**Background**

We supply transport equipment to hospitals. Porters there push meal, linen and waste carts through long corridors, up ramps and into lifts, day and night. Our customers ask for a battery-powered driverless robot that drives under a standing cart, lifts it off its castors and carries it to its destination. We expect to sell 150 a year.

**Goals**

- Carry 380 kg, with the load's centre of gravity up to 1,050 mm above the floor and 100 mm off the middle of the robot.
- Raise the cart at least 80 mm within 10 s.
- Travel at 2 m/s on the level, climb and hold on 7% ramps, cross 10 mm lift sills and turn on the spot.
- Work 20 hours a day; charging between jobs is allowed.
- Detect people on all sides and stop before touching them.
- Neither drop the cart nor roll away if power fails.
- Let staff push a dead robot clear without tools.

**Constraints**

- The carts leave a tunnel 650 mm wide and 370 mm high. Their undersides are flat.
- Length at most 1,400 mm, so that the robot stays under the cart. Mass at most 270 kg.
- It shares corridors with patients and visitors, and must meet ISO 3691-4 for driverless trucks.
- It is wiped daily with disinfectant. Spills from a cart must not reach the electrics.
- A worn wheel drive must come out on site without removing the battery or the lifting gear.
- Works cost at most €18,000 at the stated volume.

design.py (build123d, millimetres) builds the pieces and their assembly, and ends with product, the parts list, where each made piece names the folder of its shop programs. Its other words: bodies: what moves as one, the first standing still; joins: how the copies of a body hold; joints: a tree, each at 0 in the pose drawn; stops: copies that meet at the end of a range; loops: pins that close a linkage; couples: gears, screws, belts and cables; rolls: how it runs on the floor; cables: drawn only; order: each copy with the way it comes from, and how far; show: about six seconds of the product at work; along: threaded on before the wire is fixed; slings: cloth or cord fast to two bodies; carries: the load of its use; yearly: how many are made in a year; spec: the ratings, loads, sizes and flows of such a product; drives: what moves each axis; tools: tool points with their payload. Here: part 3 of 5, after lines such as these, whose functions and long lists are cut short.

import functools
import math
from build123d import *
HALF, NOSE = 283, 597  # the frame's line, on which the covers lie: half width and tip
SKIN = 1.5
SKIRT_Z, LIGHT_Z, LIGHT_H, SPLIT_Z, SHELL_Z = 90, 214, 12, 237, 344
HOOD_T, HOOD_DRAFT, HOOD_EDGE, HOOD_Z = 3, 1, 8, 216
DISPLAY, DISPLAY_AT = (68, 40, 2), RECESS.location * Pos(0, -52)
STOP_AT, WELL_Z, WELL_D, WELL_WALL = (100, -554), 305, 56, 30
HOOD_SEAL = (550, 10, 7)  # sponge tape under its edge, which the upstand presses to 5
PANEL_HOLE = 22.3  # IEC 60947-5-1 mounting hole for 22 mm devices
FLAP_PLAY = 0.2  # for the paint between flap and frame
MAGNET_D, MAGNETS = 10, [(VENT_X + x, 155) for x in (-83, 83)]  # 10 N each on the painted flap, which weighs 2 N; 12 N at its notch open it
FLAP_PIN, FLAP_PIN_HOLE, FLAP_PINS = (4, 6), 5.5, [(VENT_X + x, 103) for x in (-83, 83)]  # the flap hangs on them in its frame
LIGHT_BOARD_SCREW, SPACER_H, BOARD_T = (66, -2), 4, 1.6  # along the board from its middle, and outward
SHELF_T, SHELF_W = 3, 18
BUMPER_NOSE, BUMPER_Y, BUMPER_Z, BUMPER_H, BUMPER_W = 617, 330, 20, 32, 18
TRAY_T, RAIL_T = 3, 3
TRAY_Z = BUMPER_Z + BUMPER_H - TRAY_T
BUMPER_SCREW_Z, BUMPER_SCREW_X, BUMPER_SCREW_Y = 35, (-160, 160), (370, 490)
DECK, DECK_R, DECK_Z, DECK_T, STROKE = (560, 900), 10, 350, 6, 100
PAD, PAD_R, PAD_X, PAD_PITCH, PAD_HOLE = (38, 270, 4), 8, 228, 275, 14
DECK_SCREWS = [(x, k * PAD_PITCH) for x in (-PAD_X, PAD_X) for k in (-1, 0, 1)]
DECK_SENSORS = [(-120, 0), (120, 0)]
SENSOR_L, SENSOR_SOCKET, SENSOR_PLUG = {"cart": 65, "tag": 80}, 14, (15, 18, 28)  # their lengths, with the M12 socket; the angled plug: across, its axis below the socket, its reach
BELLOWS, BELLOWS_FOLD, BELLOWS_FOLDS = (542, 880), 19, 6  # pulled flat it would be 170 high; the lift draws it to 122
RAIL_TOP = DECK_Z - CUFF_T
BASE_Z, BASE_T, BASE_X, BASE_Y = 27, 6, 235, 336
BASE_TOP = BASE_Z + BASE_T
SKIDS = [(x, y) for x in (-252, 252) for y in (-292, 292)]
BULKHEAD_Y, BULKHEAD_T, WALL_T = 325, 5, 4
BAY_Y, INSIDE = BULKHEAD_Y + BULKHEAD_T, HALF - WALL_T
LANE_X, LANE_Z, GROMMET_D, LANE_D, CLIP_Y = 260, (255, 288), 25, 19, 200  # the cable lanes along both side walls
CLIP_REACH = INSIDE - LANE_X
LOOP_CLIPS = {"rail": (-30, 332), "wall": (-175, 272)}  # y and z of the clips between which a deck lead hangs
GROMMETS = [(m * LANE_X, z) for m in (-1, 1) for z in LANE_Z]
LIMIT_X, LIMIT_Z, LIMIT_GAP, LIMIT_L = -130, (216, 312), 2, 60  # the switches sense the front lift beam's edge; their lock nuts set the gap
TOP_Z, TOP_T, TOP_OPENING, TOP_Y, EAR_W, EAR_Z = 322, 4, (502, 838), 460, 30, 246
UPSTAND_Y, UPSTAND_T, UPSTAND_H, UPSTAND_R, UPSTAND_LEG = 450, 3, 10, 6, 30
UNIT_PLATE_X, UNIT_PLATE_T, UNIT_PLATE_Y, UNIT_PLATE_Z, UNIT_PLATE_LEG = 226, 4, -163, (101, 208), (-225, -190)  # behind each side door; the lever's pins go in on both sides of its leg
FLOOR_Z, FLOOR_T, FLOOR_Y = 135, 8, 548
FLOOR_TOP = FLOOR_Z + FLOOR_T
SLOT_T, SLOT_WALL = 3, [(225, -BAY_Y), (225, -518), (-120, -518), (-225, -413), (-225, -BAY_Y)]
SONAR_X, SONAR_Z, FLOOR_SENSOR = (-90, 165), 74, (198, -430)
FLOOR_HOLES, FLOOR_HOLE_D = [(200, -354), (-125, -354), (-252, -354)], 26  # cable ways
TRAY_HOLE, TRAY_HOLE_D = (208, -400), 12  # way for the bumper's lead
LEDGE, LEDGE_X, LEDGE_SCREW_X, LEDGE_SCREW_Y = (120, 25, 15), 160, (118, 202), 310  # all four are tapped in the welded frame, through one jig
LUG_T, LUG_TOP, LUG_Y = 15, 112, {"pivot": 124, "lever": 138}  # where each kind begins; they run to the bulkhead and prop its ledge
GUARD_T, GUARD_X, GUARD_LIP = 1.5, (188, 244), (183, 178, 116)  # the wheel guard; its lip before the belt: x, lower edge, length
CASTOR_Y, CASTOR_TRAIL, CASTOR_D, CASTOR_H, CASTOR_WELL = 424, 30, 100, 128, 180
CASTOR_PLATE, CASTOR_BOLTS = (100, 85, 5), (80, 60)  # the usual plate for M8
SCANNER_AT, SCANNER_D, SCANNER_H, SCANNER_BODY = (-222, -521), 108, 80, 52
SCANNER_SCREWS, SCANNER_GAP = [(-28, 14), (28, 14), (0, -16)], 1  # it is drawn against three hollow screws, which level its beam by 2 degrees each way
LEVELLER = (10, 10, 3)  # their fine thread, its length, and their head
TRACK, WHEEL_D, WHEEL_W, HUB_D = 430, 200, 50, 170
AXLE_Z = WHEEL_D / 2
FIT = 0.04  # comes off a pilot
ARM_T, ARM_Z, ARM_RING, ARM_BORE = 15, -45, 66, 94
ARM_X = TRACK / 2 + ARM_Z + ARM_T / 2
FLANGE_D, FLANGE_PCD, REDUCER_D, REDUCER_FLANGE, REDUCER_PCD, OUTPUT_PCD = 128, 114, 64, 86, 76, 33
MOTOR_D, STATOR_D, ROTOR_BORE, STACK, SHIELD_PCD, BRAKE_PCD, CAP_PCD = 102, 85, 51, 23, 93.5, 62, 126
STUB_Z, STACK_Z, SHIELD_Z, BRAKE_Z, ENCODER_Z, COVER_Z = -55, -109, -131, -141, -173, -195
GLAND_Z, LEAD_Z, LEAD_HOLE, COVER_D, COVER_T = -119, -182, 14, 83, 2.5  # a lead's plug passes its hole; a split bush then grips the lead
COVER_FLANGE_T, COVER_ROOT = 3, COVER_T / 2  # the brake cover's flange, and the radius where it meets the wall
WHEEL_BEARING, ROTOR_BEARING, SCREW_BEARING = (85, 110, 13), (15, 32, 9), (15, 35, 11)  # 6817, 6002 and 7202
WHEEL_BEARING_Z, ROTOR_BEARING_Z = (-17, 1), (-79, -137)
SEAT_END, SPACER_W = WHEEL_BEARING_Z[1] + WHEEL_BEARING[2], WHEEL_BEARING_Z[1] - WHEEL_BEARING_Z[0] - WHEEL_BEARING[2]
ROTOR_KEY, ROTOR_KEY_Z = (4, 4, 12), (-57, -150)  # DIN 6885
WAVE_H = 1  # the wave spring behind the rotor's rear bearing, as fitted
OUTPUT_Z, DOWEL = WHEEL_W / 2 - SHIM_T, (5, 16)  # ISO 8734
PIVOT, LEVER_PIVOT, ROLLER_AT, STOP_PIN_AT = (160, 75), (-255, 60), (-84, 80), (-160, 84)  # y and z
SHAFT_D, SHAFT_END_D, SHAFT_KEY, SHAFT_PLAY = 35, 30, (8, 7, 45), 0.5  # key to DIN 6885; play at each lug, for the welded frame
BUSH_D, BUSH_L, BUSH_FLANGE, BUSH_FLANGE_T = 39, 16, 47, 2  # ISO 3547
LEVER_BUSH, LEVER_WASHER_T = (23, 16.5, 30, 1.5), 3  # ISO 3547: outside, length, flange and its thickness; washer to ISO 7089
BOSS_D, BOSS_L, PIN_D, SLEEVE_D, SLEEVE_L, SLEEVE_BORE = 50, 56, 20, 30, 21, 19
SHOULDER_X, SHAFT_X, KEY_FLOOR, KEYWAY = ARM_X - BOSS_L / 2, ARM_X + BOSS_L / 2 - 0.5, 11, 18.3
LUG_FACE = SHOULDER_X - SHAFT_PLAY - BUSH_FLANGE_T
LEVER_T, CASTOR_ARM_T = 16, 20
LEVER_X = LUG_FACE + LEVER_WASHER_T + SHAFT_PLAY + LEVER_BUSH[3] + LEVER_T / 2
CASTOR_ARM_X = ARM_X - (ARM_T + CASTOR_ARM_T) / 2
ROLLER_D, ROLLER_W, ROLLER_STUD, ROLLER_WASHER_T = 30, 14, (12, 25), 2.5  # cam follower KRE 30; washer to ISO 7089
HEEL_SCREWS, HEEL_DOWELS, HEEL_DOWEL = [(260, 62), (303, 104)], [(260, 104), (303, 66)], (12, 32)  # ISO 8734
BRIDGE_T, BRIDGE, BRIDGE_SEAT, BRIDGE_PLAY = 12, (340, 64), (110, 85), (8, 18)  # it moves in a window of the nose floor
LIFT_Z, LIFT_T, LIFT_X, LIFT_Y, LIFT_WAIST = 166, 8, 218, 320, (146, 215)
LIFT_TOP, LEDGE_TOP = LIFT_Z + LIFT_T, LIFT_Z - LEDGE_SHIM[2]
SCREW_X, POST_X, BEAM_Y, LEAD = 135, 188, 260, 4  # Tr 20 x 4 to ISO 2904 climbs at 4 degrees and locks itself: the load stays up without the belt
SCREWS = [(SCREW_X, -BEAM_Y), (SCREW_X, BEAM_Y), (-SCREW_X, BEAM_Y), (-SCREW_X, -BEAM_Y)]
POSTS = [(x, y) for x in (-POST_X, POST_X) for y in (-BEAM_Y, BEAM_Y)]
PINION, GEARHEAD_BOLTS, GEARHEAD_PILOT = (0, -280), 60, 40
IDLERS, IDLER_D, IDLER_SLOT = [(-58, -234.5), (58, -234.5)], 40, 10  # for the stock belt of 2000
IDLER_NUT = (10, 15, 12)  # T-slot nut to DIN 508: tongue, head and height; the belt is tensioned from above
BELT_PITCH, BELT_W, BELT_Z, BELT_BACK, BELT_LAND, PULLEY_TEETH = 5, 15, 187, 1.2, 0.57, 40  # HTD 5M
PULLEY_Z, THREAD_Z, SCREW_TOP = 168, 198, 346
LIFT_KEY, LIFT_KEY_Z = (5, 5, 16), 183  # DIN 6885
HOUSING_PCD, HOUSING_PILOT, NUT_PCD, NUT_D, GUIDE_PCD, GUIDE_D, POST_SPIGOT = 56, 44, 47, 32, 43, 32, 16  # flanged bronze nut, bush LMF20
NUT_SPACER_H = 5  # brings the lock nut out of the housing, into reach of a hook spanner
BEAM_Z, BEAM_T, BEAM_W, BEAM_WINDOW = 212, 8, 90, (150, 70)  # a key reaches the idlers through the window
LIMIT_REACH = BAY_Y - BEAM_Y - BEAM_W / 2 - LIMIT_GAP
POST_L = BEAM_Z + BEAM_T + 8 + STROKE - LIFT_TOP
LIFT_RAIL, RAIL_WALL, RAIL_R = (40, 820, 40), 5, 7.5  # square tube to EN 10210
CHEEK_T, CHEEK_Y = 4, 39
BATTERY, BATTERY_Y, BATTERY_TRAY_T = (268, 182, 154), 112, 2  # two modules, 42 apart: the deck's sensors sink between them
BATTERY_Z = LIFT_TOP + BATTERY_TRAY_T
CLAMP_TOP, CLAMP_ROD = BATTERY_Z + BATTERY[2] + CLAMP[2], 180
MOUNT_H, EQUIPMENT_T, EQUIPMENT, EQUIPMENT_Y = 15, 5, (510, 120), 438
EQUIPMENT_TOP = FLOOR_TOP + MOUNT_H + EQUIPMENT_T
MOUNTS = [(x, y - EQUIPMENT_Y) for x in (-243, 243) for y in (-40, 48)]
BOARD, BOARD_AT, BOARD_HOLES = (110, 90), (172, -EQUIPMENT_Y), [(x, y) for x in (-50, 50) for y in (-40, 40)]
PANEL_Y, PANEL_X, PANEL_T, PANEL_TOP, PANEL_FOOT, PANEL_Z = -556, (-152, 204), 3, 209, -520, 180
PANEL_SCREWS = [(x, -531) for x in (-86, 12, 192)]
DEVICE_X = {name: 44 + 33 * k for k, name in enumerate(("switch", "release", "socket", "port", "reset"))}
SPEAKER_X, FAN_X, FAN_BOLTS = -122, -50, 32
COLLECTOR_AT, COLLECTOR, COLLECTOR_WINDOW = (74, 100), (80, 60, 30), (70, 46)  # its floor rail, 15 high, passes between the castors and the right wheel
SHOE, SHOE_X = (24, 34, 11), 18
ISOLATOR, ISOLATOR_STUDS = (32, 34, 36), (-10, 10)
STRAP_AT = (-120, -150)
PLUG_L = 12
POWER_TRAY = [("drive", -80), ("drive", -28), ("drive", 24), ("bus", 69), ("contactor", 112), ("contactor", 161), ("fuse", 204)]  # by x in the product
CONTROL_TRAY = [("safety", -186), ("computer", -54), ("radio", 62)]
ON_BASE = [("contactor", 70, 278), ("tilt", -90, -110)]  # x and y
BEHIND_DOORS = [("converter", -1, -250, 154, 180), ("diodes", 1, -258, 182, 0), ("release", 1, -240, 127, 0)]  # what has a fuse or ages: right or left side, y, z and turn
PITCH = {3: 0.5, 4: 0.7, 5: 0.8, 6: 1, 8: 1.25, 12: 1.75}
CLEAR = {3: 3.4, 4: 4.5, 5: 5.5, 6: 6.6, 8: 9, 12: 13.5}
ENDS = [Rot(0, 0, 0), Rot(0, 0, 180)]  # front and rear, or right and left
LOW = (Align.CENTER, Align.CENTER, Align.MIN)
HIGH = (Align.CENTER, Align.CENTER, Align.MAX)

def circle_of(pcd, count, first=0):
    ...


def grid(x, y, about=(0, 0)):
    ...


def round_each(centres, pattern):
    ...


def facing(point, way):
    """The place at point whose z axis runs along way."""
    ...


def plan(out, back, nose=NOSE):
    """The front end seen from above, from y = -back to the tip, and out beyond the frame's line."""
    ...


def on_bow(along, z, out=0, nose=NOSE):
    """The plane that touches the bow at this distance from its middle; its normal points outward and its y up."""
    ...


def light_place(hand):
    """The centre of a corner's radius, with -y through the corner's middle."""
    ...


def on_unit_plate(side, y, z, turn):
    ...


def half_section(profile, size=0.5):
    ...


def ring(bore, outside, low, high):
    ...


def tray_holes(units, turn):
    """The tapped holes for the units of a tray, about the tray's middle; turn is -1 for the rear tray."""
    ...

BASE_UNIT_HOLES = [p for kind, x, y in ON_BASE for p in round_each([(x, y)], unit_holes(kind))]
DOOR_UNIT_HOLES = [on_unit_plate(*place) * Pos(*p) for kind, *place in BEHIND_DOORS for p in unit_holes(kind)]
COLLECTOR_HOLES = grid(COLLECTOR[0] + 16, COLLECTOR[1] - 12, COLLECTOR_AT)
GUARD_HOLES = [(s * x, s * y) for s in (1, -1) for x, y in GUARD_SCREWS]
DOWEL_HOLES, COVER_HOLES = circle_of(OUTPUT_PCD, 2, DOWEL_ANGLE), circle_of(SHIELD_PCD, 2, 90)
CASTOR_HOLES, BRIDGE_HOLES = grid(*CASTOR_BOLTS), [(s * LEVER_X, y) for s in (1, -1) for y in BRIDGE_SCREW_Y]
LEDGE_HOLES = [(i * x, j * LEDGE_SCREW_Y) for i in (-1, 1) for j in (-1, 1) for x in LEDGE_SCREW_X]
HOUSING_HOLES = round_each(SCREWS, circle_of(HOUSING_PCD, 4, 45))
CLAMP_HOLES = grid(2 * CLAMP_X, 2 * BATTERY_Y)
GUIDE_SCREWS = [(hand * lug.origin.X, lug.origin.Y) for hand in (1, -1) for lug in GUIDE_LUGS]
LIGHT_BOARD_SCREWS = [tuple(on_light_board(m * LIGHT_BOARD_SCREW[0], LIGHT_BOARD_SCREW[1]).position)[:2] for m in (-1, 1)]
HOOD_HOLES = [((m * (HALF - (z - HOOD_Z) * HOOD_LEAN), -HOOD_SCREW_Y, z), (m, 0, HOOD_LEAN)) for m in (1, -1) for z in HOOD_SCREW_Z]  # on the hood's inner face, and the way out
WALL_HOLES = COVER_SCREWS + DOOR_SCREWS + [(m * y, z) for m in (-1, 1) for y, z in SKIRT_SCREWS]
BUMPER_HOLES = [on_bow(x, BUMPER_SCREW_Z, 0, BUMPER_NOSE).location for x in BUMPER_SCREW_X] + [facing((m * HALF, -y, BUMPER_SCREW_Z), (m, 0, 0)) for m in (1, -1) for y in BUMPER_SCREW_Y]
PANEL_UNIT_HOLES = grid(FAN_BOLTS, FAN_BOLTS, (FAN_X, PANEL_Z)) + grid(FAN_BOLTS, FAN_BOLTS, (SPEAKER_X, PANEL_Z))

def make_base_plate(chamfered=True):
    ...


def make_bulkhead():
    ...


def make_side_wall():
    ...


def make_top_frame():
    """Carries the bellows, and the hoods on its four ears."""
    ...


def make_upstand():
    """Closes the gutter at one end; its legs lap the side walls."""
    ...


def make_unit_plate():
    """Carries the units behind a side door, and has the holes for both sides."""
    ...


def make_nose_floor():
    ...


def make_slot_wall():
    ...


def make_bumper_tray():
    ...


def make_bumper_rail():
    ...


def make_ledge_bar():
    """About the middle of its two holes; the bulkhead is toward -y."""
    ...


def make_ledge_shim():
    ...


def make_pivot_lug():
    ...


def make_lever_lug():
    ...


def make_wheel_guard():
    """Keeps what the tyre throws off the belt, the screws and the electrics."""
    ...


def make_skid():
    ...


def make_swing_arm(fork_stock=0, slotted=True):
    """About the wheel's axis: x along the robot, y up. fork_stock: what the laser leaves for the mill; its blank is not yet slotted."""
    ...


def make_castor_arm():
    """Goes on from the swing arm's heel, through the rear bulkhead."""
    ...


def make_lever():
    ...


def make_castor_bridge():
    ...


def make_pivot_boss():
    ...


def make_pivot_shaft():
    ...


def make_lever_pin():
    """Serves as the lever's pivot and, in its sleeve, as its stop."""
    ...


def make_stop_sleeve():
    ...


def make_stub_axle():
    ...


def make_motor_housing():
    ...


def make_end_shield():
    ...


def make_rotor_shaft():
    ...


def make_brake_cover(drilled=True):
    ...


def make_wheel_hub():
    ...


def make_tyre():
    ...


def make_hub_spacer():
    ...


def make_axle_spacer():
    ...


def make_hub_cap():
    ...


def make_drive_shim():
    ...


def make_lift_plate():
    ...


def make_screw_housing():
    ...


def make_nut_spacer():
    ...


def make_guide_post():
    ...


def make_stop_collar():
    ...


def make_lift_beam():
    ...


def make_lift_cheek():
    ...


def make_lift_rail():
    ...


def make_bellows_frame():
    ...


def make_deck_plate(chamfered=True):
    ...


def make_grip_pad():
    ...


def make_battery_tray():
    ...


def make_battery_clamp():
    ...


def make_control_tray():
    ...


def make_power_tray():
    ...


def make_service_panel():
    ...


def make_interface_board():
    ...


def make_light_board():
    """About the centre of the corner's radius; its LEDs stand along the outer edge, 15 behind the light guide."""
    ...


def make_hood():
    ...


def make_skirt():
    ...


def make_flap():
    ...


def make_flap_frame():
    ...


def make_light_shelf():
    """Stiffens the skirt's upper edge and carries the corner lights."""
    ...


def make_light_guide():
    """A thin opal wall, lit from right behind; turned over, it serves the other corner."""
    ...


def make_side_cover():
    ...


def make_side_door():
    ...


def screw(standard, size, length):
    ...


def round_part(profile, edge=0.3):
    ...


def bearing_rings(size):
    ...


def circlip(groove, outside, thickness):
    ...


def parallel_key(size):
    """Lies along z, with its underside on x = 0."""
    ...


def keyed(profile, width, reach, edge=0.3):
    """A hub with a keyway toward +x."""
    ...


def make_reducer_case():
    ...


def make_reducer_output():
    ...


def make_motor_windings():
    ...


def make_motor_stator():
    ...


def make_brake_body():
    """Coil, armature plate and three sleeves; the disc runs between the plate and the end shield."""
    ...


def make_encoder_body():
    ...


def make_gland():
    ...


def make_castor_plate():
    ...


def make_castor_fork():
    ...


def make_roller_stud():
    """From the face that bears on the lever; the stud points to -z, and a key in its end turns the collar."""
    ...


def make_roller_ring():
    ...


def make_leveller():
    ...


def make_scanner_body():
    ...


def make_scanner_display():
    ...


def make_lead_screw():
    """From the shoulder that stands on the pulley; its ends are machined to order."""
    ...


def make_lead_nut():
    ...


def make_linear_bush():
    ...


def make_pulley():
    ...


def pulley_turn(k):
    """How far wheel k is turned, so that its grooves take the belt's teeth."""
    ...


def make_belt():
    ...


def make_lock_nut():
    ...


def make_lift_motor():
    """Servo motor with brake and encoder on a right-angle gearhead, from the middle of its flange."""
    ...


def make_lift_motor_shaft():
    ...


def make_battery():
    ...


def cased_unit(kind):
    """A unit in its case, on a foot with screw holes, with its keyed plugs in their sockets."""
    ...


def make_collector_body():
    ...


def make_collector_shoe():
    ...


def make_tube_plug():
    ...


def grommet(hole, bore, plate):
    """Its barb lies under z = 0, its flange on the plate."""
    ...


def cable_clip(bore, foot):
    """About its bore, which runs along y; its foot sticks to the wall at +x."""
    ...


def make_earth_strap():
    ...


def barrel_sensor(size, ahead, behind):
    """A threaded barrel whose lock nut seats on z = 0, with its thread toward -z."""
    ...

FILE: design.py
def deck_sensor(kind):
    """Its face lies on z = 0; below it, its lock nut, its socket, and the lead's angled plug, which points to +x."""
    length, (across, drop, reach) = SENSOR_L[kind], SENSOR_PLUG
    with BuildPart() as sensor:
        Cylinder(30 / 2, length - SENSOR_SOCKET, align=HIGH)
        with BuildSketch(Plane.XY.offset(-DECK_T)):
            RegularPolygon(36 / 2, 6, major_radius=False)
        extrude(amount=-5)
        Cylinder(across / 2, length + drop + across / 2, align=HIGH)
        with Locations(facing((0, 0, -length - drop), (1, 0, 0))):
            Cylinder(across / 2 - 2, reach, align=LOW)
    return sensor.part


def hex_nut(size, across, height, insert=0):
    with BuildPart() as nut:
        with BuildSketch():
            RegularPolygon(across / 2, 6, major_radius=False)
            Circle(size / 2, mode=Mode.SUBTRACT)
        extrude(amount=height)
        if insert:  # the collar of a nylon-insert nut
            revolve(half_section(ring(size, across - 0.6, height, height + insert)), Axis.Z)
    return nut.part


def panel_device(kind):
    """For a 22.3 hole: the bezel seats on z = 0, the threaded barrel points to -z."""
    with BuildPart() as device:
        revolve(half_section([(0, -24), (22, -24), (22, 0), (29, 0), (29, 4), (0, 4)]), Axis.Z)
        with Locations((0, 0, 4)):
            if kind == "button":
                Cylinder(9, 3, align=LOW)
            elif kind == "socket":
                with PolarLocations(5, 3, 90):
                    Hole(1.8, 12)
            else:
                Box(*{"key": (2.5, 10, 20), "port": (12, 10, 26)}[kind], mode=Mode.SUBTRACT)
    return device.part


def make_code_display():
    """Shows the vehicle's number, station and fault codes."""
    with BuildPart() as display:
        with BuildSketch():
            RectangleRounded(*DISPLAY[:2], 10)
        extrude(amount=DISPLAY[2])
        chamfer(display.edges().group_by(Axis.Z)[-1], 0.8)
        Cylinder(22 / 2, 24, align=HIGH)
    return display.part


def make_isolator():
    with BuildPart() as switch:
        Box(*ISOLATOR, align=HIGH)
        with Locations(*[facing((x, ISOLATOR[1] / 2, -ISOLATOR[2] / 2), (0, 1, 0)) for x in ISOLATOR_STUDS]):
            Cylinder(5, PLUG_L, align=LOW)
        Cylinder(22 / 2, 9, align=LOW)
        Box(6, 18, 18, align=LOW)
    return switch.part


def square_unit(fan):
    """The 40 mm frame of fan and speaker."""
    with BuildPart() as unit:
        with BuildSketch():
            RectangleRounded(40, 40, 3)
            with GridLocations(FAN_BOLTS, FAN_BOLTS, 2, 2):
                Circle(CLEAR[3] / 2, mode=Mode.SUBTRACT)
        extrude(amount=20)
        if fan:
            Hole(36 / 2)
            Cylinder(8, 19, align=LOW)
            with PolarLocations(12.5, 7):
                with Locations((0, 0, 10)):
                    Box(12, 1, 14, rotation=(35, 0, 0))
        else:
            with Locations((0, 0, 20)):
                Cone(6, 18, 7, align=HIGH, mode=Mode.SUBTRACT)
    return unit.part


def make_fan_guard():
    with BuildPart() as guard:
        with BuildSketch():
            RectangleRounded(40, 40, 3)
            for d in (36, 25, 14):
                Circle(d / 2, mode=Mode.SUBTRACT)
                Circle(d / 2 - 4)
            Rectangle(38, 2)
            Rectangle(2, 38)
            with GridLocations(FAN_BOLTS, FAN_BOLTS, 2, 2):
                Circle(CLEAR[3] / 2, mode=Mode.SUBTRACT)
        extrude(amount=2)
    return guard.part


def make_stop_contacts():
    with BuildPart() as block:
        with Locations((0, 0, -16)):
            Box(30, 38, 28, align=HIGH)
        fillet(block.edges().filter_by(Axis.Z), 3)
    return block.part


def make_stop_head():
    with BuildPart() as head:
        revolve(half_section([(0, 8), (33, 8), (34, 26), (38, 33), (38, 40), (0, 40)], 0), Axis.Z)
        fillet(head.edges().group_by(Axis.Z)[-1], 3.5)
    return head.part


def make_bumper_carrier():
    with BuildPart() as carrier:
        with BuildSketch(Plane.XY.offset(BUMPER_SCREW_Z - 6)):
            add(plan(8, BASE_Y + 2, BUMPER_NOSE))
            add(plan(0, BASE_Y, BUMPER_NOSE), mode=Mode.SUBTRACT)
        extrude(amount=12)
        with Locations(*BUMPER_HOLES):
            Hole(4 / 2, 9)
    return carrier.part


def make_bumper():
    """The switching edge's rubber, bent to the tray, with its two round end caps."""
    with BuildPart() as edge:
        with BuildSketch(Plane.XY.offset(BUMPER_Z)) as outline:
            add(plan(BUMPER_W, BUMPER_Y - 40, BUMPER_NOSE))
            fillet(outline.vertices().group_by(Axis.Y)[-1], 20)
        extrude(amount=BUMPER_H)
        fillet(edge.edges().filter_by(Plane.XY), 14)
        with BuildSketch(Plane.XY.offset(BUMPER_Z - 1)):
            add(plan(0, 200, BUMPER_NOSE))
        extrude(amount=BUMPER_H + 2, mode=Mode.SUBTRACT)
        with BuildSketch(Plane.XY.offset(BUMPER_SCREW_Z - 6)):
            add(plan(8, BASE_Y + 2, BUMPER_NOSE))
        extrude(amount=12, mode=Mode.SUBTRACT)
    return edge.part


def make_bellows():
    """Folded, between a flat cuff below and one above."""
    height, cuff, wall = RAIL_TOP - TOP_Z - TOP_T, 1, 5
    step = (height - 2 * cuff) / (2 * BELLOWS_FOLDS)
    with BuildPart() as bellows:
        for inset, mode in ((0, Mode.ADD), (wall, Mode.SUBTRACT)):
            for k in range(2 * BELLOWS_FOLDS + 1):
                with BuildSketch(Plane.XY.offset(cuff + k * step)):
                    Rectangle(*[v - 2 * (inset + (k + 1) % 2 * (BELLOWS_FOLD - wall)) for v in BELLOWS])
            loft(ruled=True, mode=mode)
        for z in (0, height - cuff):
            with BuildSketch(Plane.XY.offset(z)):
                Rectangle(*BELLOWS)
                Rectangle(*[v - 2 * BELLOWS_FOLD for v in BELLOWS], mode=Mode.SUBTRACT)
            extrude(amount=cuff)
    return bellows.part


def make_hood_seal():
    with BuildPart() as tape:
        Box(*HOOD_SEAL, align=HIGH)
    return tape.part


def make_shaft_washer():
    return round_part(ring(13, 37, 0, 3))


def make_wave_spring():
    """The room that it takes as fitted; free, it stands 3 high."""
    return round_part(ring(26.5, 31.5, 0, WAVE_H), 0)


def dowel(d, length):
    return round_part([(0, 0), (d, 0), (d, length), (0, length)])


def flanged_bush(bore, outside, length, flange, flange_t):
    """Steel-backed, with a PTFE lining; its flange stands on z = 0."""
    return round_part([(bore + 0.02, flange_t - length), (outside, flange_t - length), (outside, 0), (flange, 0), (flange, flange_t), (bore + 0.02, flange_t)])


def make_reducer_input():
    return keyed(ring(11, 20, -62, -45.2), ROTOR_KEY[0], 7.3)


def make_motor_rotor():
    return round_part(ring(ROTOR_BORE, 61.8, STACK_Z, STACK_Z + STACK))


def make_brake_disc():
    """The lined disc on its keyed hub."""
    return keyed([(11, -159), (22, -159), (22, BRAKE_Z - 5.05), (52, BRAKE_Z - 5.05), (52, BRAKE_Z - 0.05), (22, BRAKE_Z - 0.05), (22, -139), (11, -139)], ROTOR_KEY[0], 7.3)


def make_encoder_hub():
    return round_part(ring(8 + FIT, 14, ENCODER_Z - 11, ENCODER_Z - 1))


def make_hub_seal():
    """Pressed into the hub; its lip runs on the stub axle."""
    return round_part([(90, -25), (105, -25), (105, -18), (102, -18), (102, -23), (94, -23), (92, -19), (90, -19)])


def make_castor_wheel():
    """Its tread is crowned, so that it swivels easily."""
    r = CASTOR_D / 2
    with BuildPart() as wheel:
        with BuildSketch(Plane.XZ):
            with BuildLine():
                Polyline((r - 2, 33), (38, 33), (35, 29), (10.05, 29), (10.05, 8.1), (r - 2, 8.1))
                ThreePointArc((r - 2, 8.1), (r, 20.55), (r - 2, 33))
            make_face()
        revolve(axis=Axis.Z)
    return wheel.part


def make_idler_axle():
    return round_part([(8.4, 0), (22, 0), (22, 2.9), (17, 2.9), (17, 23.1), (22, 23.1), (22, 25), (8.4, 25)])


def make_idler_nut():
    """Its shoulders lie on z = 0, its tongue stands up in the slot."""
    tongue, head, height = IDLER_NUT
    with BuildPart() as nut:
        Box(head, head, height / 2, align=HIGH)
        Box(tongue - 0.3, head, height / 2, align=LOW)
        Hole(8 / 2)
    return nut.part


def make_idler_roller():
    return round_part(ring(17.1, IDLER_D, 3, 23))


def make_small_washer():
    return round_part(ring(6.4, 18, 0, 1.6))


def make_large_washer():
    return round_part(ring(8.4, 24, 0, 2))


def make_battery_rod():
    return round_part([(0, -CLAMP_ROD), (6, -CLAMP_ROD), (6, 0), (0, 0)])


def make_tray_mount():
    """An M4 stud below and an M4 socket above."""
    return round_part([(0, -7), (4, -7), (4, 0), (15, 0), (15, MOUNT_H), (4, MOUNT_H), (4, MOUNT_H - 7), (0, MOUNT_H - 7)])


def make_spacer():
    return round_part(ring(3.2, 6, 0, SPACER_H))


def make_scanner_window():
    """The scanner hangs upside down, so its window lies in the slot under the skirt."""
    return round_part([(0, -SCANNER_H), (82, -SCANNER_H), (84, 3 - SCANNER_H), (66, -SCANNER_BODY), (0, -SCANNER_BODY)])


def make_magnet():
    return round_part([(0, 0), (MAGNET_D, 0), (MAGNET_D, 3), (0, 3)], 0.2)


def make_flap_pin():
    d, length = FLAP_PIN
    return round_part([(0, 0), (d, 0), (d, length), (0, length)], 0.6)


def make_stop_legend():
    return round_part(ring(PANEL_HOLE, 52, -1, 0))


def make_stop_button():
    return round_part([(0, -16), (22, -16), (22, 0), (30, 0), (30, 8), (0, 8)])


# ---- Places
UP, DOWN = Rot(0, 0, 0), Rot(180, 0, 0)
AXLES = [end * Plane(origin=(TRACK / 2, 0, AXLE_Z), x_dir=(0, 1, 0), z_dir=(1, 0, 0)).location for end in ENDS]
MOTORS = [AXLES[0], AXLES[1] * Rot(0, 0, 180)]  # both motors have their leads toward the rear
SPINDLES = [Pos(*p) * Rot(0, 0, pulley_turn(k)) for k, p in enumerate(SCREWS)]
PINION_AT = Pos(*PINION) * Rot(0, 0, pulley_turn(5))
LIGHTS = [end * light_place(hand) for end in ENDS for hand in (1, -1)]
BOARDS = [end * Pos(*BOARD_AT, EQUIPMENT_TOP + SPACER_H) for end in ENDS]
SCANNERS = [end * Pos(*SCANNER_AT, FLOOR_Z - SCANNER_GAP) for end in ENDS]
STOPS = [end * Pos(*STOP_AT, WELL_Z + 1) for end in ENDS]
CASTORS = [Pos(0, -CASTOR_Y), Pos(0, CASTOR_Y)]
SHAFT_AT = Plane(origin=(0, *PIVOT), x_dir=(0, 1, 0), z_dir=(1, 0, 0)).location
BOSSES = [SHAFT_AT * Pos(0, 0, s * ARM_X) for s in (1, -1)]
ROLLERS = [Plane(origin=(s * (LEVER_X + LEVER_T / 2), *ROLLER_AT), x_dir=(0, 1, 0), z_dir=(s, 0, 0)).location for s in (1, -1)]
MODULES = [Pos(0, m * BATTERY_Y) for m in (-1, 1)]
SENSORS = {kind: Pos(*spot, DECK_Z + DECK_T) * end for kind, spot, end in zip(SENSOR_L, DECK_SENSORS, ENDS[::-1])}
LIMITS = [facing((LIMIT_X, -BAY_Y, z), (0, -1, 0)) for z in LIMIT_Z]
UNIT_AT = {}
for kind, place in [*[(k, Pos(x, EQUIPMENT_Y, EQUIPMENT_TOP)) for k, x in POWER_TRAY], *[(k, Pos(x, -EQUIPMENT_Y, EQUIPMENT_TOP)) for k, x in CONTROL_TRAY], *[(k, Pos(x, y, BASE_TOP)) for k, x, y in ON_BASE], *[(k, on_unit_plate(*at)) for k, *at in BEHIND_DOORS]]:
    UNIT_AT.setdefault(kind, []).append(place)


def each(frames, spots, z=0, way=UP):
    """The places at these spots and this height, in each of the frames."""
    return [frame * Pos(*spot, z) * way for frame in frames for spot in spots]


def on_panel(x, behind=0, z=PANEL_Z):
    return Plane(origin=(x, PANEL_Y + behind, z), x_dir=(1, 0, 0), z_dir=(0, -1, 0)).location


def outward(x, y, z):
    """On the right and on the left, with z pointing out."""
    return [facing((s * x, y, z), (s, 0, 0)) for s in (1, -1)]


def both_sides(x, spots):
    """At these (y, z), first all on the right and then all on the left."""
    return [outward(x, *spot)[k] for k in (0, 1) for spot in spots]


def on_side(holes, out):
    return [end * facing((HALF + out, y, z), (1, 0, 0)) for end in ENDS for y, z in holes]


ONCE = [UP]
PINS = both_sides(LUG_FACE, [LEVER_PIVOT, STOP_PIN_AT])
# Screws by their use: standard, size, length and places
FASTENERS = {
    "Skid screw": ("ISO4762", 6, 14, each(ONCE, SKIDS, BASE_Z - 7.6, DOWN)),
    "Pin screw": ("ISO4762", 8, 16, each(PINS, [(0, 0)], -LUG_T - 2, DOWN)),
    "Heel screw": ("ISO4762", 12, 35, both_sides(ARM_X + ARM_T / 2, HEEL_SCREWS)),

    "Shaft screw": ("ISO4762", 12, 20, outward(ARM_X + BOSS_L / 2 + 3, *PIVOT)),
    "Bridge screw": ("ISO10642", 8, 25, each(CASTORS, BRIDGE_HOLES, CASTOR_H + BRIDGE_T)),
    "Wheel guard screw": ("ISO7380", 5, 8, each(ONCE, GUARD_HOLES, BASE_TOP + GUARD_T)),
    "Reducer screw": ("ISO4762", 5, 14, each(AXLES, circle_of(REDUCER_PCD, 4, 45), -61, DOWN)),
    "Motor screw": ("ISO4762", 6, 30, each(AXLES, circle_of(FLANGE_PCD, 6, 30), -63, DOWN)),
    "Shield screw": ("ISO4762", 4, 18, each(MOTORS, circle_of(SHIELD_PCD, 4, 45), BRAKE_Z, DOWN)),
    "Brake cover screw": ("ISO7380", 4, 10, each(MOTORS, COVER_HOLES, BRAKE_Z - COVER_FLANGE_T, DOWN)),
    "Brake screw": ("ISO4762", 4, 40, each(MOTORS, circle_of(BRAKE_PCD, 3, 60), ENCODER_Z, DOWN)),
    "Hub screw": ("ISO7380", 6, 16, each(AXLES, circle_of(CAP_PCD, 6) + circle_of(OUTPUT_PCD, 6), 31)),
    "Castor screw": ("ISO4762", 8, 16, each(CASTORS, CASTOR_HOLES, CASTOR_H - CASTOR_PLATE[2], DOWN)),
    "Scanner screw": ("ISO4762", 5, 20, each(SCANNERS, SCANNER_SCREWS, sum(LEVELLER[1:]))),
    "Base unit screw": ("ISO4762", 4, 8, each(ONCE, BASE_UNIT_HOLES + COLLECTOR_HOLES, BASE_TOP + 3)),
    "Door unit screw": ("ISO4762", 4, 8, each(DOOR_UNIT_HOLES, [(0, 0)], 3)),
    "Strap screw": ("ISO7380", 5, 8, each(ONCE, [STRAP_AT], BASE_Z - 2, DOWN)),
    "Housing screw": ("ISO4762", 5, 16, each(ONCE, HOUSING_HOLES, LIFT_Z - 8, DOWN)),
    "Post screw": ("ISO4762", 8, 16, each(ONCE, POSTS, LIFT_Z - 2, DOWN)),
    "Collar screw": ("ISO7380", 8, 20, each(ONCE, POSTS, LIFT_TOP + POST_L + 6)),
    "Gearhead screw": ("ISO7380", 5, 16, each(ONCE, grid(GEARHEAD_BOLTS, GEARHEAD_BOLTS, PINION), LIFT_TOP)),
    "Pinion screw": ("ISO7380", 6, 12, each(ONCE, [PINION], THREAD_Z + 1.6)),
    "Idler screw": ("ISO4762", 8, 40, each(ONCE, IDLERS, LIFT_TOP + 25)),
    "Lift plate screw": ("ISO4762", 8, 20, each(ONCE, LEDGE_HOLES, LIFT_TOP)),
    "Nut screw": ("ISO4762", 6, 16, each(ONCE, round_each(SCREWS, circle_of(NUT_PCD, 4, 45)), BEAM_Z + BEAM_T)),
    "Guide screw": ("ISO4762", 5, 16, each(ONCE, round_each(POSTS, circle_of(GUIDE_PCD, 4, 45)), BEAM_Z + BEAM_T + 8)),
    "Deck screw": ("ISO10642", 5, 14, each(ONCE, DECK_SCREWS, DECK_Z + DECK_T)),
    "Control screw": ("ISO4762", 4, 8, each([Pos(0, -EQUIPMENT_Y)], tray_holes(CONTROL_TRAY, 1), EQUIPMENT_TOP + 3)),
    "Power screw": ("ISO4762", 4, 8, each([Pos(0, EQUIPMENT_Y)], tray_holes(POWER_TRAY, 1), EQUIPMENT_TOP + 3)),
    "Tray screw": ("ISO4762", 4, 10, each(ENDS, MOUNTS, EQUIPMENT_TOP)),
    "Board screw": ("ISO7380", 3, 10, each(BOARDS, BOARD_HOLES, BOARD_T)),
    "Panel screw": ("ISO4762", 4, 8, each(ENDS, PANEL_SCREWS, FLOOR_TOP + PANEL_T)),
    "Fan screw": ("ISO4762", 3, 25, [end * on_panel(x, -22, z) for end in ENDS for x, z in PANEL_UNIT_HOLES]),
    "Bumper screw": ("ISO4762", 4, 10, [end * hole * Pos(0, 0, -RAIL_T) * DOWN for end in ENDS for hole in BUMPER_HOLES]),
    "Light guide screw": ("ISO7380", 3, 16, each(ENDS, GUIDE_SCREWS, LIGHT_Z + LIGHT_H)),
    "Light board screw": ("ISO7380", 3, 10, each(LIGHTS, LIGHT_BOARD_SCREWS, LIGHT_Z + SPACER_H + BOARD_T)),
    "Side screw": ("ISO7380", 4, 6, on_side(WALL_HOLES, SKIN)),
    "Hood screw": ("ISO7380", 4, 8, [end * facing(*hole) * Pos(0, 0, HOOD_T) for end in ENDS for hole in HOOD_HOLES]),
}


def copies(piece, places):
    return [place * piece for place in places]


def fitted(name):
    standard, size, length, places = FASTENERS[name]
    return copies(screw(standard, size, length), places)


if __name__ == "__main__":
    wheel_inner, wheel_outer = bearing_rings(WHEEL_BEARING)
    rotor_inner, rotor_outer = bearing_rings(ROTOR_BEARING)
    thrust_inner, thrust_outer = bearing_rings(SCREW_BEARING)
    wheel_bearings = [axle * Pos(0, 0, z) for axle in AXLES for z in WHEEL_BEARING_Z]
    rotor_bearings = [axle * Pos(0, 0, z) for axle in AXLES for z in ROTOR_BEARING_Z]
    thrust_bearings = [Pos(*p, LIFT_Z + z) for p in SCREWS for z in (-20, -9)]
    ledges = each(ENDS, [(m * LEDGE_X, -LEDGE_SCREW_Y) for m in (1, -1)], LEDGE_TOP)
    lugs = [Pos(s * (LUG_FACE - LUG_T / 2), 0) for s in (1, -1)]
    loop_clips = [Pos(s * (x - CLIP_REACH), *LOOP_CLIPS[on]) * end for on, x in (("rail", PAD_X - LIFT_RAIL[0] / 2), ("wall", INSIDE)) for s, end in zip((1, -1), ENDS)]
    assembly = Compound(children=[
        Pos(0, 0, BASE_Z) * make_base_plate(),  # Base plate-1
        *copies(make_bulkhead(), [end * Pos(0, -BULKHEAD_Y) for end in ENDS]),  # Bulkhead
        *copies(make_side_wall(), [end * Pos(INSIDE, 0) for end in ENDS]),  # Side wall
        Pos(0, 0, 0) * make_top_frame(),  # Top frame-1
        *copies(make_upstand(), each(ENDS, [(0, 0)], TOP_Z + TOP_T)),  # Upstand
        *copies(make_unit_plate(), [Pos(s * (UNIT_PLATE_X - UNIT_PLATE_T / 2), 0) for s in (1, -1)]),  # Unit plate
        *copies(make_nose_floor(), each(ENDS, [(0, 0)], FLOOR_Z)),  # Nose floor
        *copies(make_slot_wall(), each(ENDS, [(0, 0)], TRAY_Z + TRAY_T)),  # Slot wall
        *copies(make_bumper_tray(), each(ENDS, [(0, 0)], TRAY_Z)),  # Bumper tray
        *copies(make_bumper_rail(), ENDS),  # Bumper rail
        *copies(make_ledge_bar(), ledges),  # Ledge bar
        *copies(make_ledge_shim(), ledges),  # Ledge shim
        *copies(make_pivot_lug(), lugs),  # Pivot lug
        *copies(make_lever_lug(), lugs),  # Lever lug
        *copies(make_wheel_guard(), ENDS),  # Wheel guard
        *copies(make_skid(), each(ONCE, SKIDS, BASE_Z)),  # Skid
        *copies(make_small_washer(), each(ONCE, SKIDS, BASE_Z - 7.6)),  # Skid washer
        *copies(grommet(GROMMET_D, LANE_D, BULKHEAD_T), [end * facing((x, -BULKHEAD_Y, z), (0, -1, 0)) for end in ENDS for x, z in GROMMETS]),  # Grommet
        *copies(grommet(FLOOR_HOLE_D, FLOOR_HOLE_D - 4, FLOOR_T), each(ENDS, FLOOR_HOLES, FLOOR_TOP, DOWN)),  # Floor grommet
        *copies(grommet(TRAY_HOLE_D, TRAY_HOLE_D - 4, TRAY_T), each(ENDS, [TRAY_HOLE], TRAY_Z + TRAY_T, DOWN)),  # Tray grommet
        *copies(cable_clip(LANE_D, 26), [end * Pos(LANE_X, y, z) for end in ENDS for y in (-CLIP_Y, CLIP_Y) for z in LANE_Z]),  # Cable clip
        *copies(cable_clip(4, 14), loop_clips),  # Loop clip
        *copies(flanged_bush(SHAFT_D, BUSH_D, BUSH_L, BUSH_FLANGE, BUSH_FLANGE_T), outward(LUG_FACE, *PIVOT)),  # Pivot bush
        SHAFT_AT * make_pivot_shaft(),  # Pivot shaft-1
        *copies(parallel_key(SHAFT_KEY), each(BOSSES, [(KEY_FLOOR, 0)])),  # Shaft key
        *copies(make_shaft_washer(), outward(ARM_X + BOSS_L / 2, *PIVOT)),  # Shaft washer
        *copies(make_pivot_boss(), BOSSES),  # Pivot boss
        *copies(make_swing_arm(), each(BOSSES, [(-PIVOT[0], AXLE_Z - PIVOT[1])], -ARM_T / 2)),  # Swing arm
        *copies(make_castor_arm(), [Pos(s * CASTOR_ARM_X, 0) for s in (1, -1)]),  # Castor arm
        *copies(dowel(*HEEL_DOWEL), both_sides(CASTOR_ARM_X - CASTOR_ARM_T / 2, HEEL_DOWELS)),  # Heel dowel
        *copies(make_lever(), [Pos(s * LEVER_X, 0) for s in (1, -1)]),  # Lever
        *copies(flanged_bush(PIN_D, *LEVER_BUSH), [at * DOWN for at in outward(LEVER_X - LEVER_T / 2, *LEVER_PIVOT)]),  # Lever bush
        *copies(round_part(ring(21, 37, 0, LEVER_WASHER_T)), outward(LUG_FACE, *LEVER_PIVOT)),  # Lever washer
        *copies(make_lever_pin(), PINS),  # Lever pin
        *copies(make_large_washer(), each(PINS, [(0, 0)], -LUG_T - 2)),  # Pin washer
        *copies(make_stop_sleeve(), outward(LUG_FACE + SLEEVE_L / 2, *STOP_PIN_AT)),  # Stop sleeve
        *copies(make_roller_stud(), ROLLERS),  # Roller stud
        *copies(make_roller_ring(), ROLLERS),  # Roller ring
        *copies(round_part(ring(13, 24, 0, ROLLER_WASHER_T)), each(ROLLERS, [(0, 0)], -LEVER_T, DOWN)),  # Roller washer
        *copies(hex_nut(ROLLER_STUD[0], 18, 6), each(ROLLERS, [(0, 0)], -LEVER_T - ROLLER_WASHER_T, DOWN)),  # Roller nut
        *copies(make_castor_bridge(), each(CASTORS, [(0, 0)], CASTOR_H)),  # Castor bridge
        *copies(make_stub_axle(), AXLES),  # Stub axle
        *copies(make_reducer_case(), AXLES),  # Reducer case
        *copies(make_reducer_input(), AXLES),  # Reducer input
        *copies(make_reducer_output(), AXLES),  # Reducer output
        *copies(make_motor_housing(), MOTORS),  # Motor housing
        *copies(make_motor_stator(), AXLES),  # Motor stator
        *copies(make_motor_windings(), AXLES),  # Motor windings
        *copies(make_motor_rotor(), AXLES),  # Motor rotor
        *copies(make_rotor_shaft(), AXLES),  # Rotor shaft
        *copies(parallel_key(ROTOR_KEY), [axle * Pos(3, 0, z) for axle in AXLES for z in ROTOR_KEY_Z]),  # Rotor key
        *copies(rotor_inner, rotor_bearings),  # Rotor bearing inner
        *copies(rotor_outer, rotor_bearings),  # Rotor bearing outer
        *copies(make_wave_spring(), each(AXLES, [(0, 0)], ROTOR_BEARING_Z[1] - WAVE_H)),  # Wave spring
        *copies(make_end_shield(), MOTORS),  # End shield
        *copies(make_brake_body(), MOTORS),  # Brake body
        *copies(make_brake_disc(), AXLES),  # Brake disc
        *copies(make_encoder_body(), MOTORS),  # Encoder body
        *copies(make_encoder_hub(), AXLES),  # Encoder hub
        *copies(make_brake_cover(), [motor * Pos(0, 0, BRAKE_Z) for motor in MOTORS]),  # Brake cover
        *copies(grommet(LEAD_HOLE, 6, COVER_T + 1.5), [motor * facing((m * (COVER_D / 2 - COVER_T - 2), 0, LEAD_Z), (m, 0, 0)) for motor in MOTORS for m in (1, -1)]),  # Lead bush
        *copies(make_gland(), [motor * facing((MOTOR_D / 2, 0, GLAND_Z), (1, 0, 0)) for motor in MOTORS]),  # Motor gland
        *copies(make_wheel_hub(), AXLES),  # Wheel hub
        *copies(make_tyre(), AXLES),  # Tyre
        *copies(wheel_inner, wheel_bearings),  # Wheel bearing inner
        *copies(wheel_outer, wheel_bearings),  # Wheel bearing outer
        *copies(make_hub_spacer(), [axle * Pos(0, 0, WHEEL_BEARING_Z[0] + WHEEL_BEARING[2]) for axle in AXLES]),  # Hub spacer
        *copies(make_axle_spacer(), [axle * Pos(0, 0, WHEEL_BEARING_Z[0] + WHEEL_BEARING[2]) for axle in AXLES]),  # Axle spacer
        *copies(make_hub_seal(), AXLES),  # Hub seal
        *copies(circlip(81.5, 92, 3), [axle * Pos(0, 0, SEAT_END + 0.05) for axle in AXLES]),  # Axle circlip
        *copies(dowel(*DOWEL), each(AXLES, DOWEL_HOLES, OUTPUT_Z - 10)),  # Drive dowel
        *copies(make_drive_shim(), each(AXLES, [(0, 0)], OUTPUT_Z)),  # Drive shim
        *copies(make_hub_cap(), AXLES),  # Hub cap
        *copies(make_castor_plate(), CASTORS),  # Castor plate
        *copies(make_castor_fork(), CASTORS),  # Castor fork
        *copies(make_castor_wheel(), [castor * facing((0, CASTOR_TRAIL, CASTOR_D / 2), (m, 0, 0)) for castor in CASTORS for m in (1, -1)]),  # Castor wheel
        Pos(0, 0, LIFT_Z) * make_lift_plate(),  # Lift plate-1
        *copies(make_screw_housing(), each(ONCE, SCREWS, LIFT_Z)),  # Screw housing
        *copies(thrust_inner, thrust_bearings),  # Thrust bearing inner
        *copies(thrust_outer, thrust_bearings),  # Thrust bearing outer
        *copies(make_lead_screw(), each(SPINDLES, [(0, 0)], THREAD_Z)),  # Lead screw
        *copies(make_lead_nut(), each(ONCE, SCREWS, BEAM_Z)),  # Lead nut
        *copies(make_nut_spacer(), each(SPINDLES, [(0, 0)], LIFT_Z - 20 - NUT_SPACER_H)),  # Nut spacer
        *copies(make_lock_nut(), each(SPINDLES, [(0, 0)], LIFT_Z - 20 - NUT_SPACER_H)),  # Lock nut
        *copies(make_pulley(), each([*SPINDLES, PINION_AT], [(0, 0)], PULLEY_Z)),  # Pulley
        *copies(parallel_key(LIFT_KEY), each([*SPINDLES, PINION_AT], [(4.5, 0)], LIFT_KEY_Z)),  # Pulley key
        Pos(0, 0, BELT_Z - BELT_W / 2) * make_belt(),  # Belt-1
        *copies(make_idler_axle(), each(ONCE, IDLERS, LIFT_TOP)),  # Idler axle
        *copies(make_idler_roller(), each(ONCE, IDLERS, LIFT_TOP)),  # Idler roller
        *copies(make_idler_nut(), each(ONCE, IDLERS, LIFT_Z)),  # Idler nut
        Pos(*PINION, LIFT_Z) * make_lift_motor(),  # Lift motor-1
        PINION_AT * Pos(0, 0, LIFT_Z) * make_lift_motor_shaft(),  # Lift motor shaft-1
        Pos(*PINION, THREAD_Z) * make_small_washer(),  # Pinion washer-1
        *copies(make_large_washer(), each(ONCE, POSTS, LIFT_Z - 2)),  # Large washer
        *copies(make_guide_post(), each(ONCE, POSTS, LIFT_TOP)),  # Guide post
        *copies(make_stop_collar(), each(ONCE, POSTS, LIFT_TOP + POST_L)),  # Stop collar
        *copies(make_linear_bush(), each(ONCE, POSTS, BEAM_Z + BEAM_T)),  # Linear bush
        *copies(make_lift_beam(), each(ENDS, [(0, -BEAM_Y)], BEAM_Z)),  # Lift beam
        *copies(make_lift_cheek(), each(ENDS, [(0, y - BEAM_Y) for y in (-CHEEK_Y, CHEEK_Y)], BEAM_Z + BEAM_T)),  # Lift cheek
        *copies(make_lift_rail(), each(ENDS, [(PAD_X, 0)], RAIL_TOP - LIFT_RAIL[2] / 2)),  # Lift rail
        *copies(make_tube_plug(), [facing((x, m * LIFT_RAIL[1] / 2, RAIL_TOP - LIFT_RAIL[2] / 2), (0, m, 0)) for x in (PAD_X, -PAD_X) for m in (-1, 1)]),  # Tube plug
        Pos(0, 0, RAIL_TOP) * make_bellows_frame(),  # Bellows frame-1
        Pos(0, 0, DECK_Z) * make_deck_plate(),  # Deck plate-1
        *copies(make_grip_pad(), each(ONCE, DECK_SCREWS, DECK_Z + DECK_T)),  # Grip pad
        SENSORS["cart"] * deck_sensor("cart"),  # Cart sensor-1
        SENSORS["tag"] * deck_sensor("tag"),  # Tag reader-1
        Pos(0, 0, TOP_Z + TOP_T) * make_bellows(),  # Bellows-1
        *copies(barrel_sensor(12, LIMIT_REACH, LIMIT_L - LIMIT_REACH), LIMITS),  # Lift switch
        *copies(make_battery_tray(), each(MODULES, [(0, 0)], LIFT_TOP)),  # Battery tray
        *copies(make_battery(), each(MODULES, [(0, 0)], BATTERY_Z)),  # Battery
        *copies(make_battery_clamp(), each(MODULES, [(0, 0)], BATTERY_Z + BATTERY[2])),  # Battery clamp
        *copies(make_battery_rod(), each(ONCE, CLAMP_HOLES, CLAMP_TOP + 10)),  # Battery rod
        *copies(hex_nut(6, 10, 5.2, 1.8), each(ONCE, CLAMP_HOLES, CLAMP_TOP)),  # Battery nut
        Pos(*COLLECTOR_AT, BASE_TOP) * make_collector_body(),  # Collector-1
        *copies(make_collector_shoe(), each([Pos(*COLLECTOR_AT)], [(-SHOE_X, 0), (SHOE_X, 0)], BASE_Z - 4)),  # Collector shoe
        Pos(*STRAP_AT, BASE_Z) * make_earth_strap(),  # Earth strap-1
        *copies(make_tray_mount(), each(ENDS, MOUNTS, FLOOR_TOP)),  # Tray mount
        Pos(0, -EQUIPMENT_Y, FLOOR_TOP + MOUNT_H) * make_control_tray(),  # Control tray-1
        ENDS[1] * Pos(0, -EQUIPMENT_Y, FLOOR_TOP + MOUNT_H) * make_power_tray(),  # Power tray-1
        *copies(cased_unit("drive"), UNIT_AT["drive"]),  # Servo drive
        *copies(cased_unit("bus"), UNIT_AT["bus"]),  # Bus block
        *copies(cased_unit("contactor"), UNIT_AT["contactor"][:2]),  # Contactor
        UNIT_AT["contactor"][2] * cased_unit("contactor"),  # Charge contactor-1
        *copies(cased_unit("fuse"), UNIT_AT["fuse"]),  # Main fuse
        *copies(cased_unit("safety"), UNIT_AT["safety"]),  # Safety controller
        *copies(cased_unit("computer"), UNIT_AT["computer"]),  # Computer
        *copies(cased_unit("radio"), UNIT_AT["radio"]),  # Radio
        *copies(cased_unit("converter"), UNIT_AT["converter"]),  # Converter
        *copies(cased_unit("tilt"), UNIT_AT["tilt"]),  # Tilt sensor
        *copies(cased_unit("diodes"), UNIT_AT["diodes"]),  # Charging diodes
        *copies(cased_unit("release"), UNIT_AT["release"]),  # Release battery
        *copies(make_interface_board(), BOARDS),  # Interface board
        *copies(make_spacer(), each(BOARDS, BOARD_HOLES, -SPACER_H) + each(LIGHTS, LIGHT_BOARD_SCREWS, LIGHT_Z)),  # Spacer
        *copies(make_leveller(), each(SCANNERS, SCANNER_SCREWS)),  # Leveller
        *copies(make_scanner_body(), SCANNERS),  # Scanner
        *copies(make_scanner_window(), SCANNERS),  # Scanner window
        *copies(make_scanner_display(), SCANNERS),  # Scanner display
        *copies(barrel_sensor(18, 30, 0), [end * facing((x, SLOT_WALL[1][1] - SLOT_T / 2, SONAR_Z), (0, -1, 0)) for end in ENDS for x in SONAR_X]),  # Ultrasonic sensor
        *copies(barrel_sensor(18, 30, 0), each(ENDS, [FLOOR_SENSOR], TRAY_Z, DOWN)),  # Floor sensor
        *copies(make_service_panel(), ENDS),  # Service panel
        on_panel(DEVICE_X["switch"]) * panel_device("key"),  # Key switch-1
        ENDS[1] * on_panel(DEVICE_X["switch"], PANEL_T) * make_isolator(),  # Isolator-1
        *copies(panel_device("button"), [end * on_panel(DEVICE_X["release"]) for end in ENDS]),  # Brake release button
        *copies(panel_device("socket"), [end * on_panel(DEVICE_X["socket"]) for end in ENDS]),  # Charging socket
        *copies(panel_device("port"), [end * on_panel(DEVICE_X["port"]) for end in ENDS]),  # Service port
        *copies(panel_device("button"), [end * on_panel(DEVICE_X["reset"]) for end in ENDS]),  # Reset button
        *copies(make_code_display(), [end * DISPLAY_AT for end in ENDS]),  # Code display
        *copies(hex_nut(22, 27, 4), [end * DISPLAY_AT * Pos(0, 0, -4 - HOOD_T) for end in ENDS]),  # Display nut
        *copies(hex_nut(22, 27, 4), [end * on_panel(x, 0 if (k, name) == (1, "switch") else PANEL_T + 4) for k, end in enumerate(ENDS) for name, x in DEVICE_X.items()]),  # Panel nut
        *copies(square_unit(True), [end * on_panel(FAN_X) for end in ENDS]),  # Fan
        *copies(make_fan_guard(), [end * on_panel(x, -20) for end in ENDS for x in (FAN_X, SPEAKER_X)]),  # Guard
        *copies(square_unit(False), [end * on_panel(SPEAKER_X) for end in ENDS]),  # Speaker
        *copies(make_bumper(), ENDS),  # Bumper
        *copies(make_bumper_carrier(), ENDS),  # Bumper carrier
        *copies(make_skirt(), ENDS),  # Skirt
        *copies(make_light_shelf(), each(ENDS, [(0, 0)], LIGHT_Z - SHELF_T)),  # Light shelf
        *copies(make_light_guide(), [end * Pos(0, 0, LIGHT_Z + LIGHT_H / 2) * Rot(0, turn, 0) for end in ENDS for turn in (0, 180)]),  # Light guide
        *copies(make_light_board(), each(LIGHTS, [(0, 0)], LIGHT_Z + SPACER_H)),  # Light board
        *copies(make_flap_frame(), ENDS),  # Flap frame
        *copies(make_magnet(), [end * on_bow(*p, FLAP_PLAY / 2 - 3).location for end in ENDS for p in MAGNETS]),  # Magnet
        *copies(make_flap(), ENDS),  # Flap
        *copies(make_flap_pin(), [end * on_bow(*p, FLAP_PLAY).location * DOWN for end in ENDS for p in FLAP_PINS]),  # Flap pin
        *copies(make_hood(), ENDS),  # Hood
        *copies(make_hood_seal(), each(ENDS, [(0, -UPSTAND_Y)], SHELL_Z - HOOD_T)),  # Hood seal
        *copies(make_stop_legend(), STOPS),  # Stop legend
        *copies(make_stop_button(), STOPS),  # Stop button
        *copies(make_stop_head(), STOPS),  # Stop head
        *copies(hex_nut(22, 27, 4), [stop * Pos(0, 0, -5 - HOOD_T) for stop in STOPS]),  # Stop nut
        *copies(make_stop_contacts(), STOPS),  # Stop contacts
        *copies(make_side_cover(), each(ENDS, [(HALF, 0)])),  # Side cover
        *copies(make_side_door(), each(ENDS, [(HALF, 0)])),  # Side door
        *fitted("Skid screw"),  # Skid screw
        *fitted("Pin screw"),  # Pin screw
        *fitted("Heel screw"),  # Heel screw
        *fitted("Shaft screw"),  # Shaft screw
        *fitted("Bridge screw"),  # Bridge screw
        *fitted("Wheel guard screw"),  # Wheel guard screw
        *fitted("Reducer screw"),  # Reducer screw
        *fitted("Motor screw"),  # Motor screw
        *fitted("Shield screw"),  # Shield screw
        *fitted("Brake cover screw"),  # Brake cover screw
        *fitted("Brake screw"),  # Brake screw
        *fitted("Hub screw"),  # Hub screw
        *fitted("Castor screw"),  # Castor screw
        *fitted("Scanner screw"),  # Scanner screw
        *fitted("Base unit screw"),  # Base unit screw
        *fitted("Door unit screw"),  # Door unit screw
        *fitted("Strap screw"),  # Strap screw
        *fitted("Housing screw"),  # Housing screw
        *fitted("Post screw"),  # Post screw
        *fitted("Collar screw"),  # Collar screw
        *fitted("Gearhead screw"),  # Gearhead screw
        *fitted("Pinion screw"),  # Pinion screw
        *fitted("Idler screw"),  # Idler screw

        *fitted("Lift plate screw"),  # Lift plate screw
        *fitted("Nut screw"),  # Nut screw
        *fitted("Guide screw"),  # Guide screw
        *fitted("Deck screw"),  # Deck screw
        *fitted("Control screw"),  # Control screw
        *fitted("Power screw"),  # Power screw
        *fitted("Tray screw"),  # Tray screw
        *fitted("Board screw"),  # Board screw
        *fitted("Panel screw"),  # Panel screw
        *fitted("Fan screw"),  # Fan screw
        *fitted("Bumper screw"),  # Bumper screw
        *fitted("Light guide screw"),  # Light guide screw
        *fitted("Light board screw"),  # Light board screw
        *fitted("Side screw"),  # Side screw
        *fitted("Hood screw"),  # Hood screw
    ])


# ---- The product
def some(name, first, last=None):
    return [f"{name}-{k}" for k in range(first, (last or first) + 1)]


def share(k, *names):
    """The copies that belong to end or side k (0 or 1). A name stands alone, or as (name, how many each has)."""
    counts = [n if isinstance(n, tuple) else (n, len(FASTENERS[n][3]) // 2 if n in FASTENERS else 1) for n in names]
    return [copy for name, count in counts for copy in some(name, k * count + 1, (k + 1) * count)]


def every(name):
    return some(name, 1, len(FASTENERS[name][3]))


def made(name, material, finish, **more):
    return {name: {"folder": name.lower().replace(" ", "_"), "material": material, "finish": finish, **more}}


def bought(what, pieces):
    """pieces: name to (material, finish, grams) or (material, finish, grams, threads)."""
    return {name: {"bought": what, "material": p[0], "finish": p[1], "grams": p[2], **({"threads": p[3]} if len(p) > 3 else {})} for name, p in pieces.items()}


def thread(male, size, start, end, pitch=None):
    return {"male": male, "d": size, "pitch": pitch or PITCH[size], "from": list(start), "to": list(end)}


def axial(male, size, low, high, pitch=None, spots=((0, 0),)):
    return [thread(male, size, (*p, low), (*p, high), pitch) for p in spots]


STEEL, BLACK, ZINC, BLUE, GREY = "structural steel S355", "black paint", "zinc steel", "#0f4fc4", "#7d868f paint"
BARREL = axial(True, 22, -16, 0, 1.5)
PIECES = {}
for name in ("Base plate", "Bulkhead", "Side wall", "Top frame", "Nose floor", "Slot wall", "Bumper tray", "Bumper rail", "Ledge bar", "Pivot lug", "Lever lug", "Swing arm", "Pivot boss", "Lift beam", "Lift cheek", "Lift rail", "Upstand", "Unit plate"):
    PIECES |= made(name, STEEL, BLACK)
for name in ("Lever", "Castor arm", "Castor bridge", "Lift plate"):
    PIECES |= made(name, STEEL, ZINC)
for name in ("Nut spacer", "Hub spacer", "Axle spacer", "Hub cap", "Screw housing", "Stop collar"):
    PIECES |= made(name, "free-cutting steel 11SMnPb30", ZINC)
for name in ("Skirt", "Light shelf", "Flap", "Flap frame"):
    PIECES |= made(name, "steel DC01", GREY)
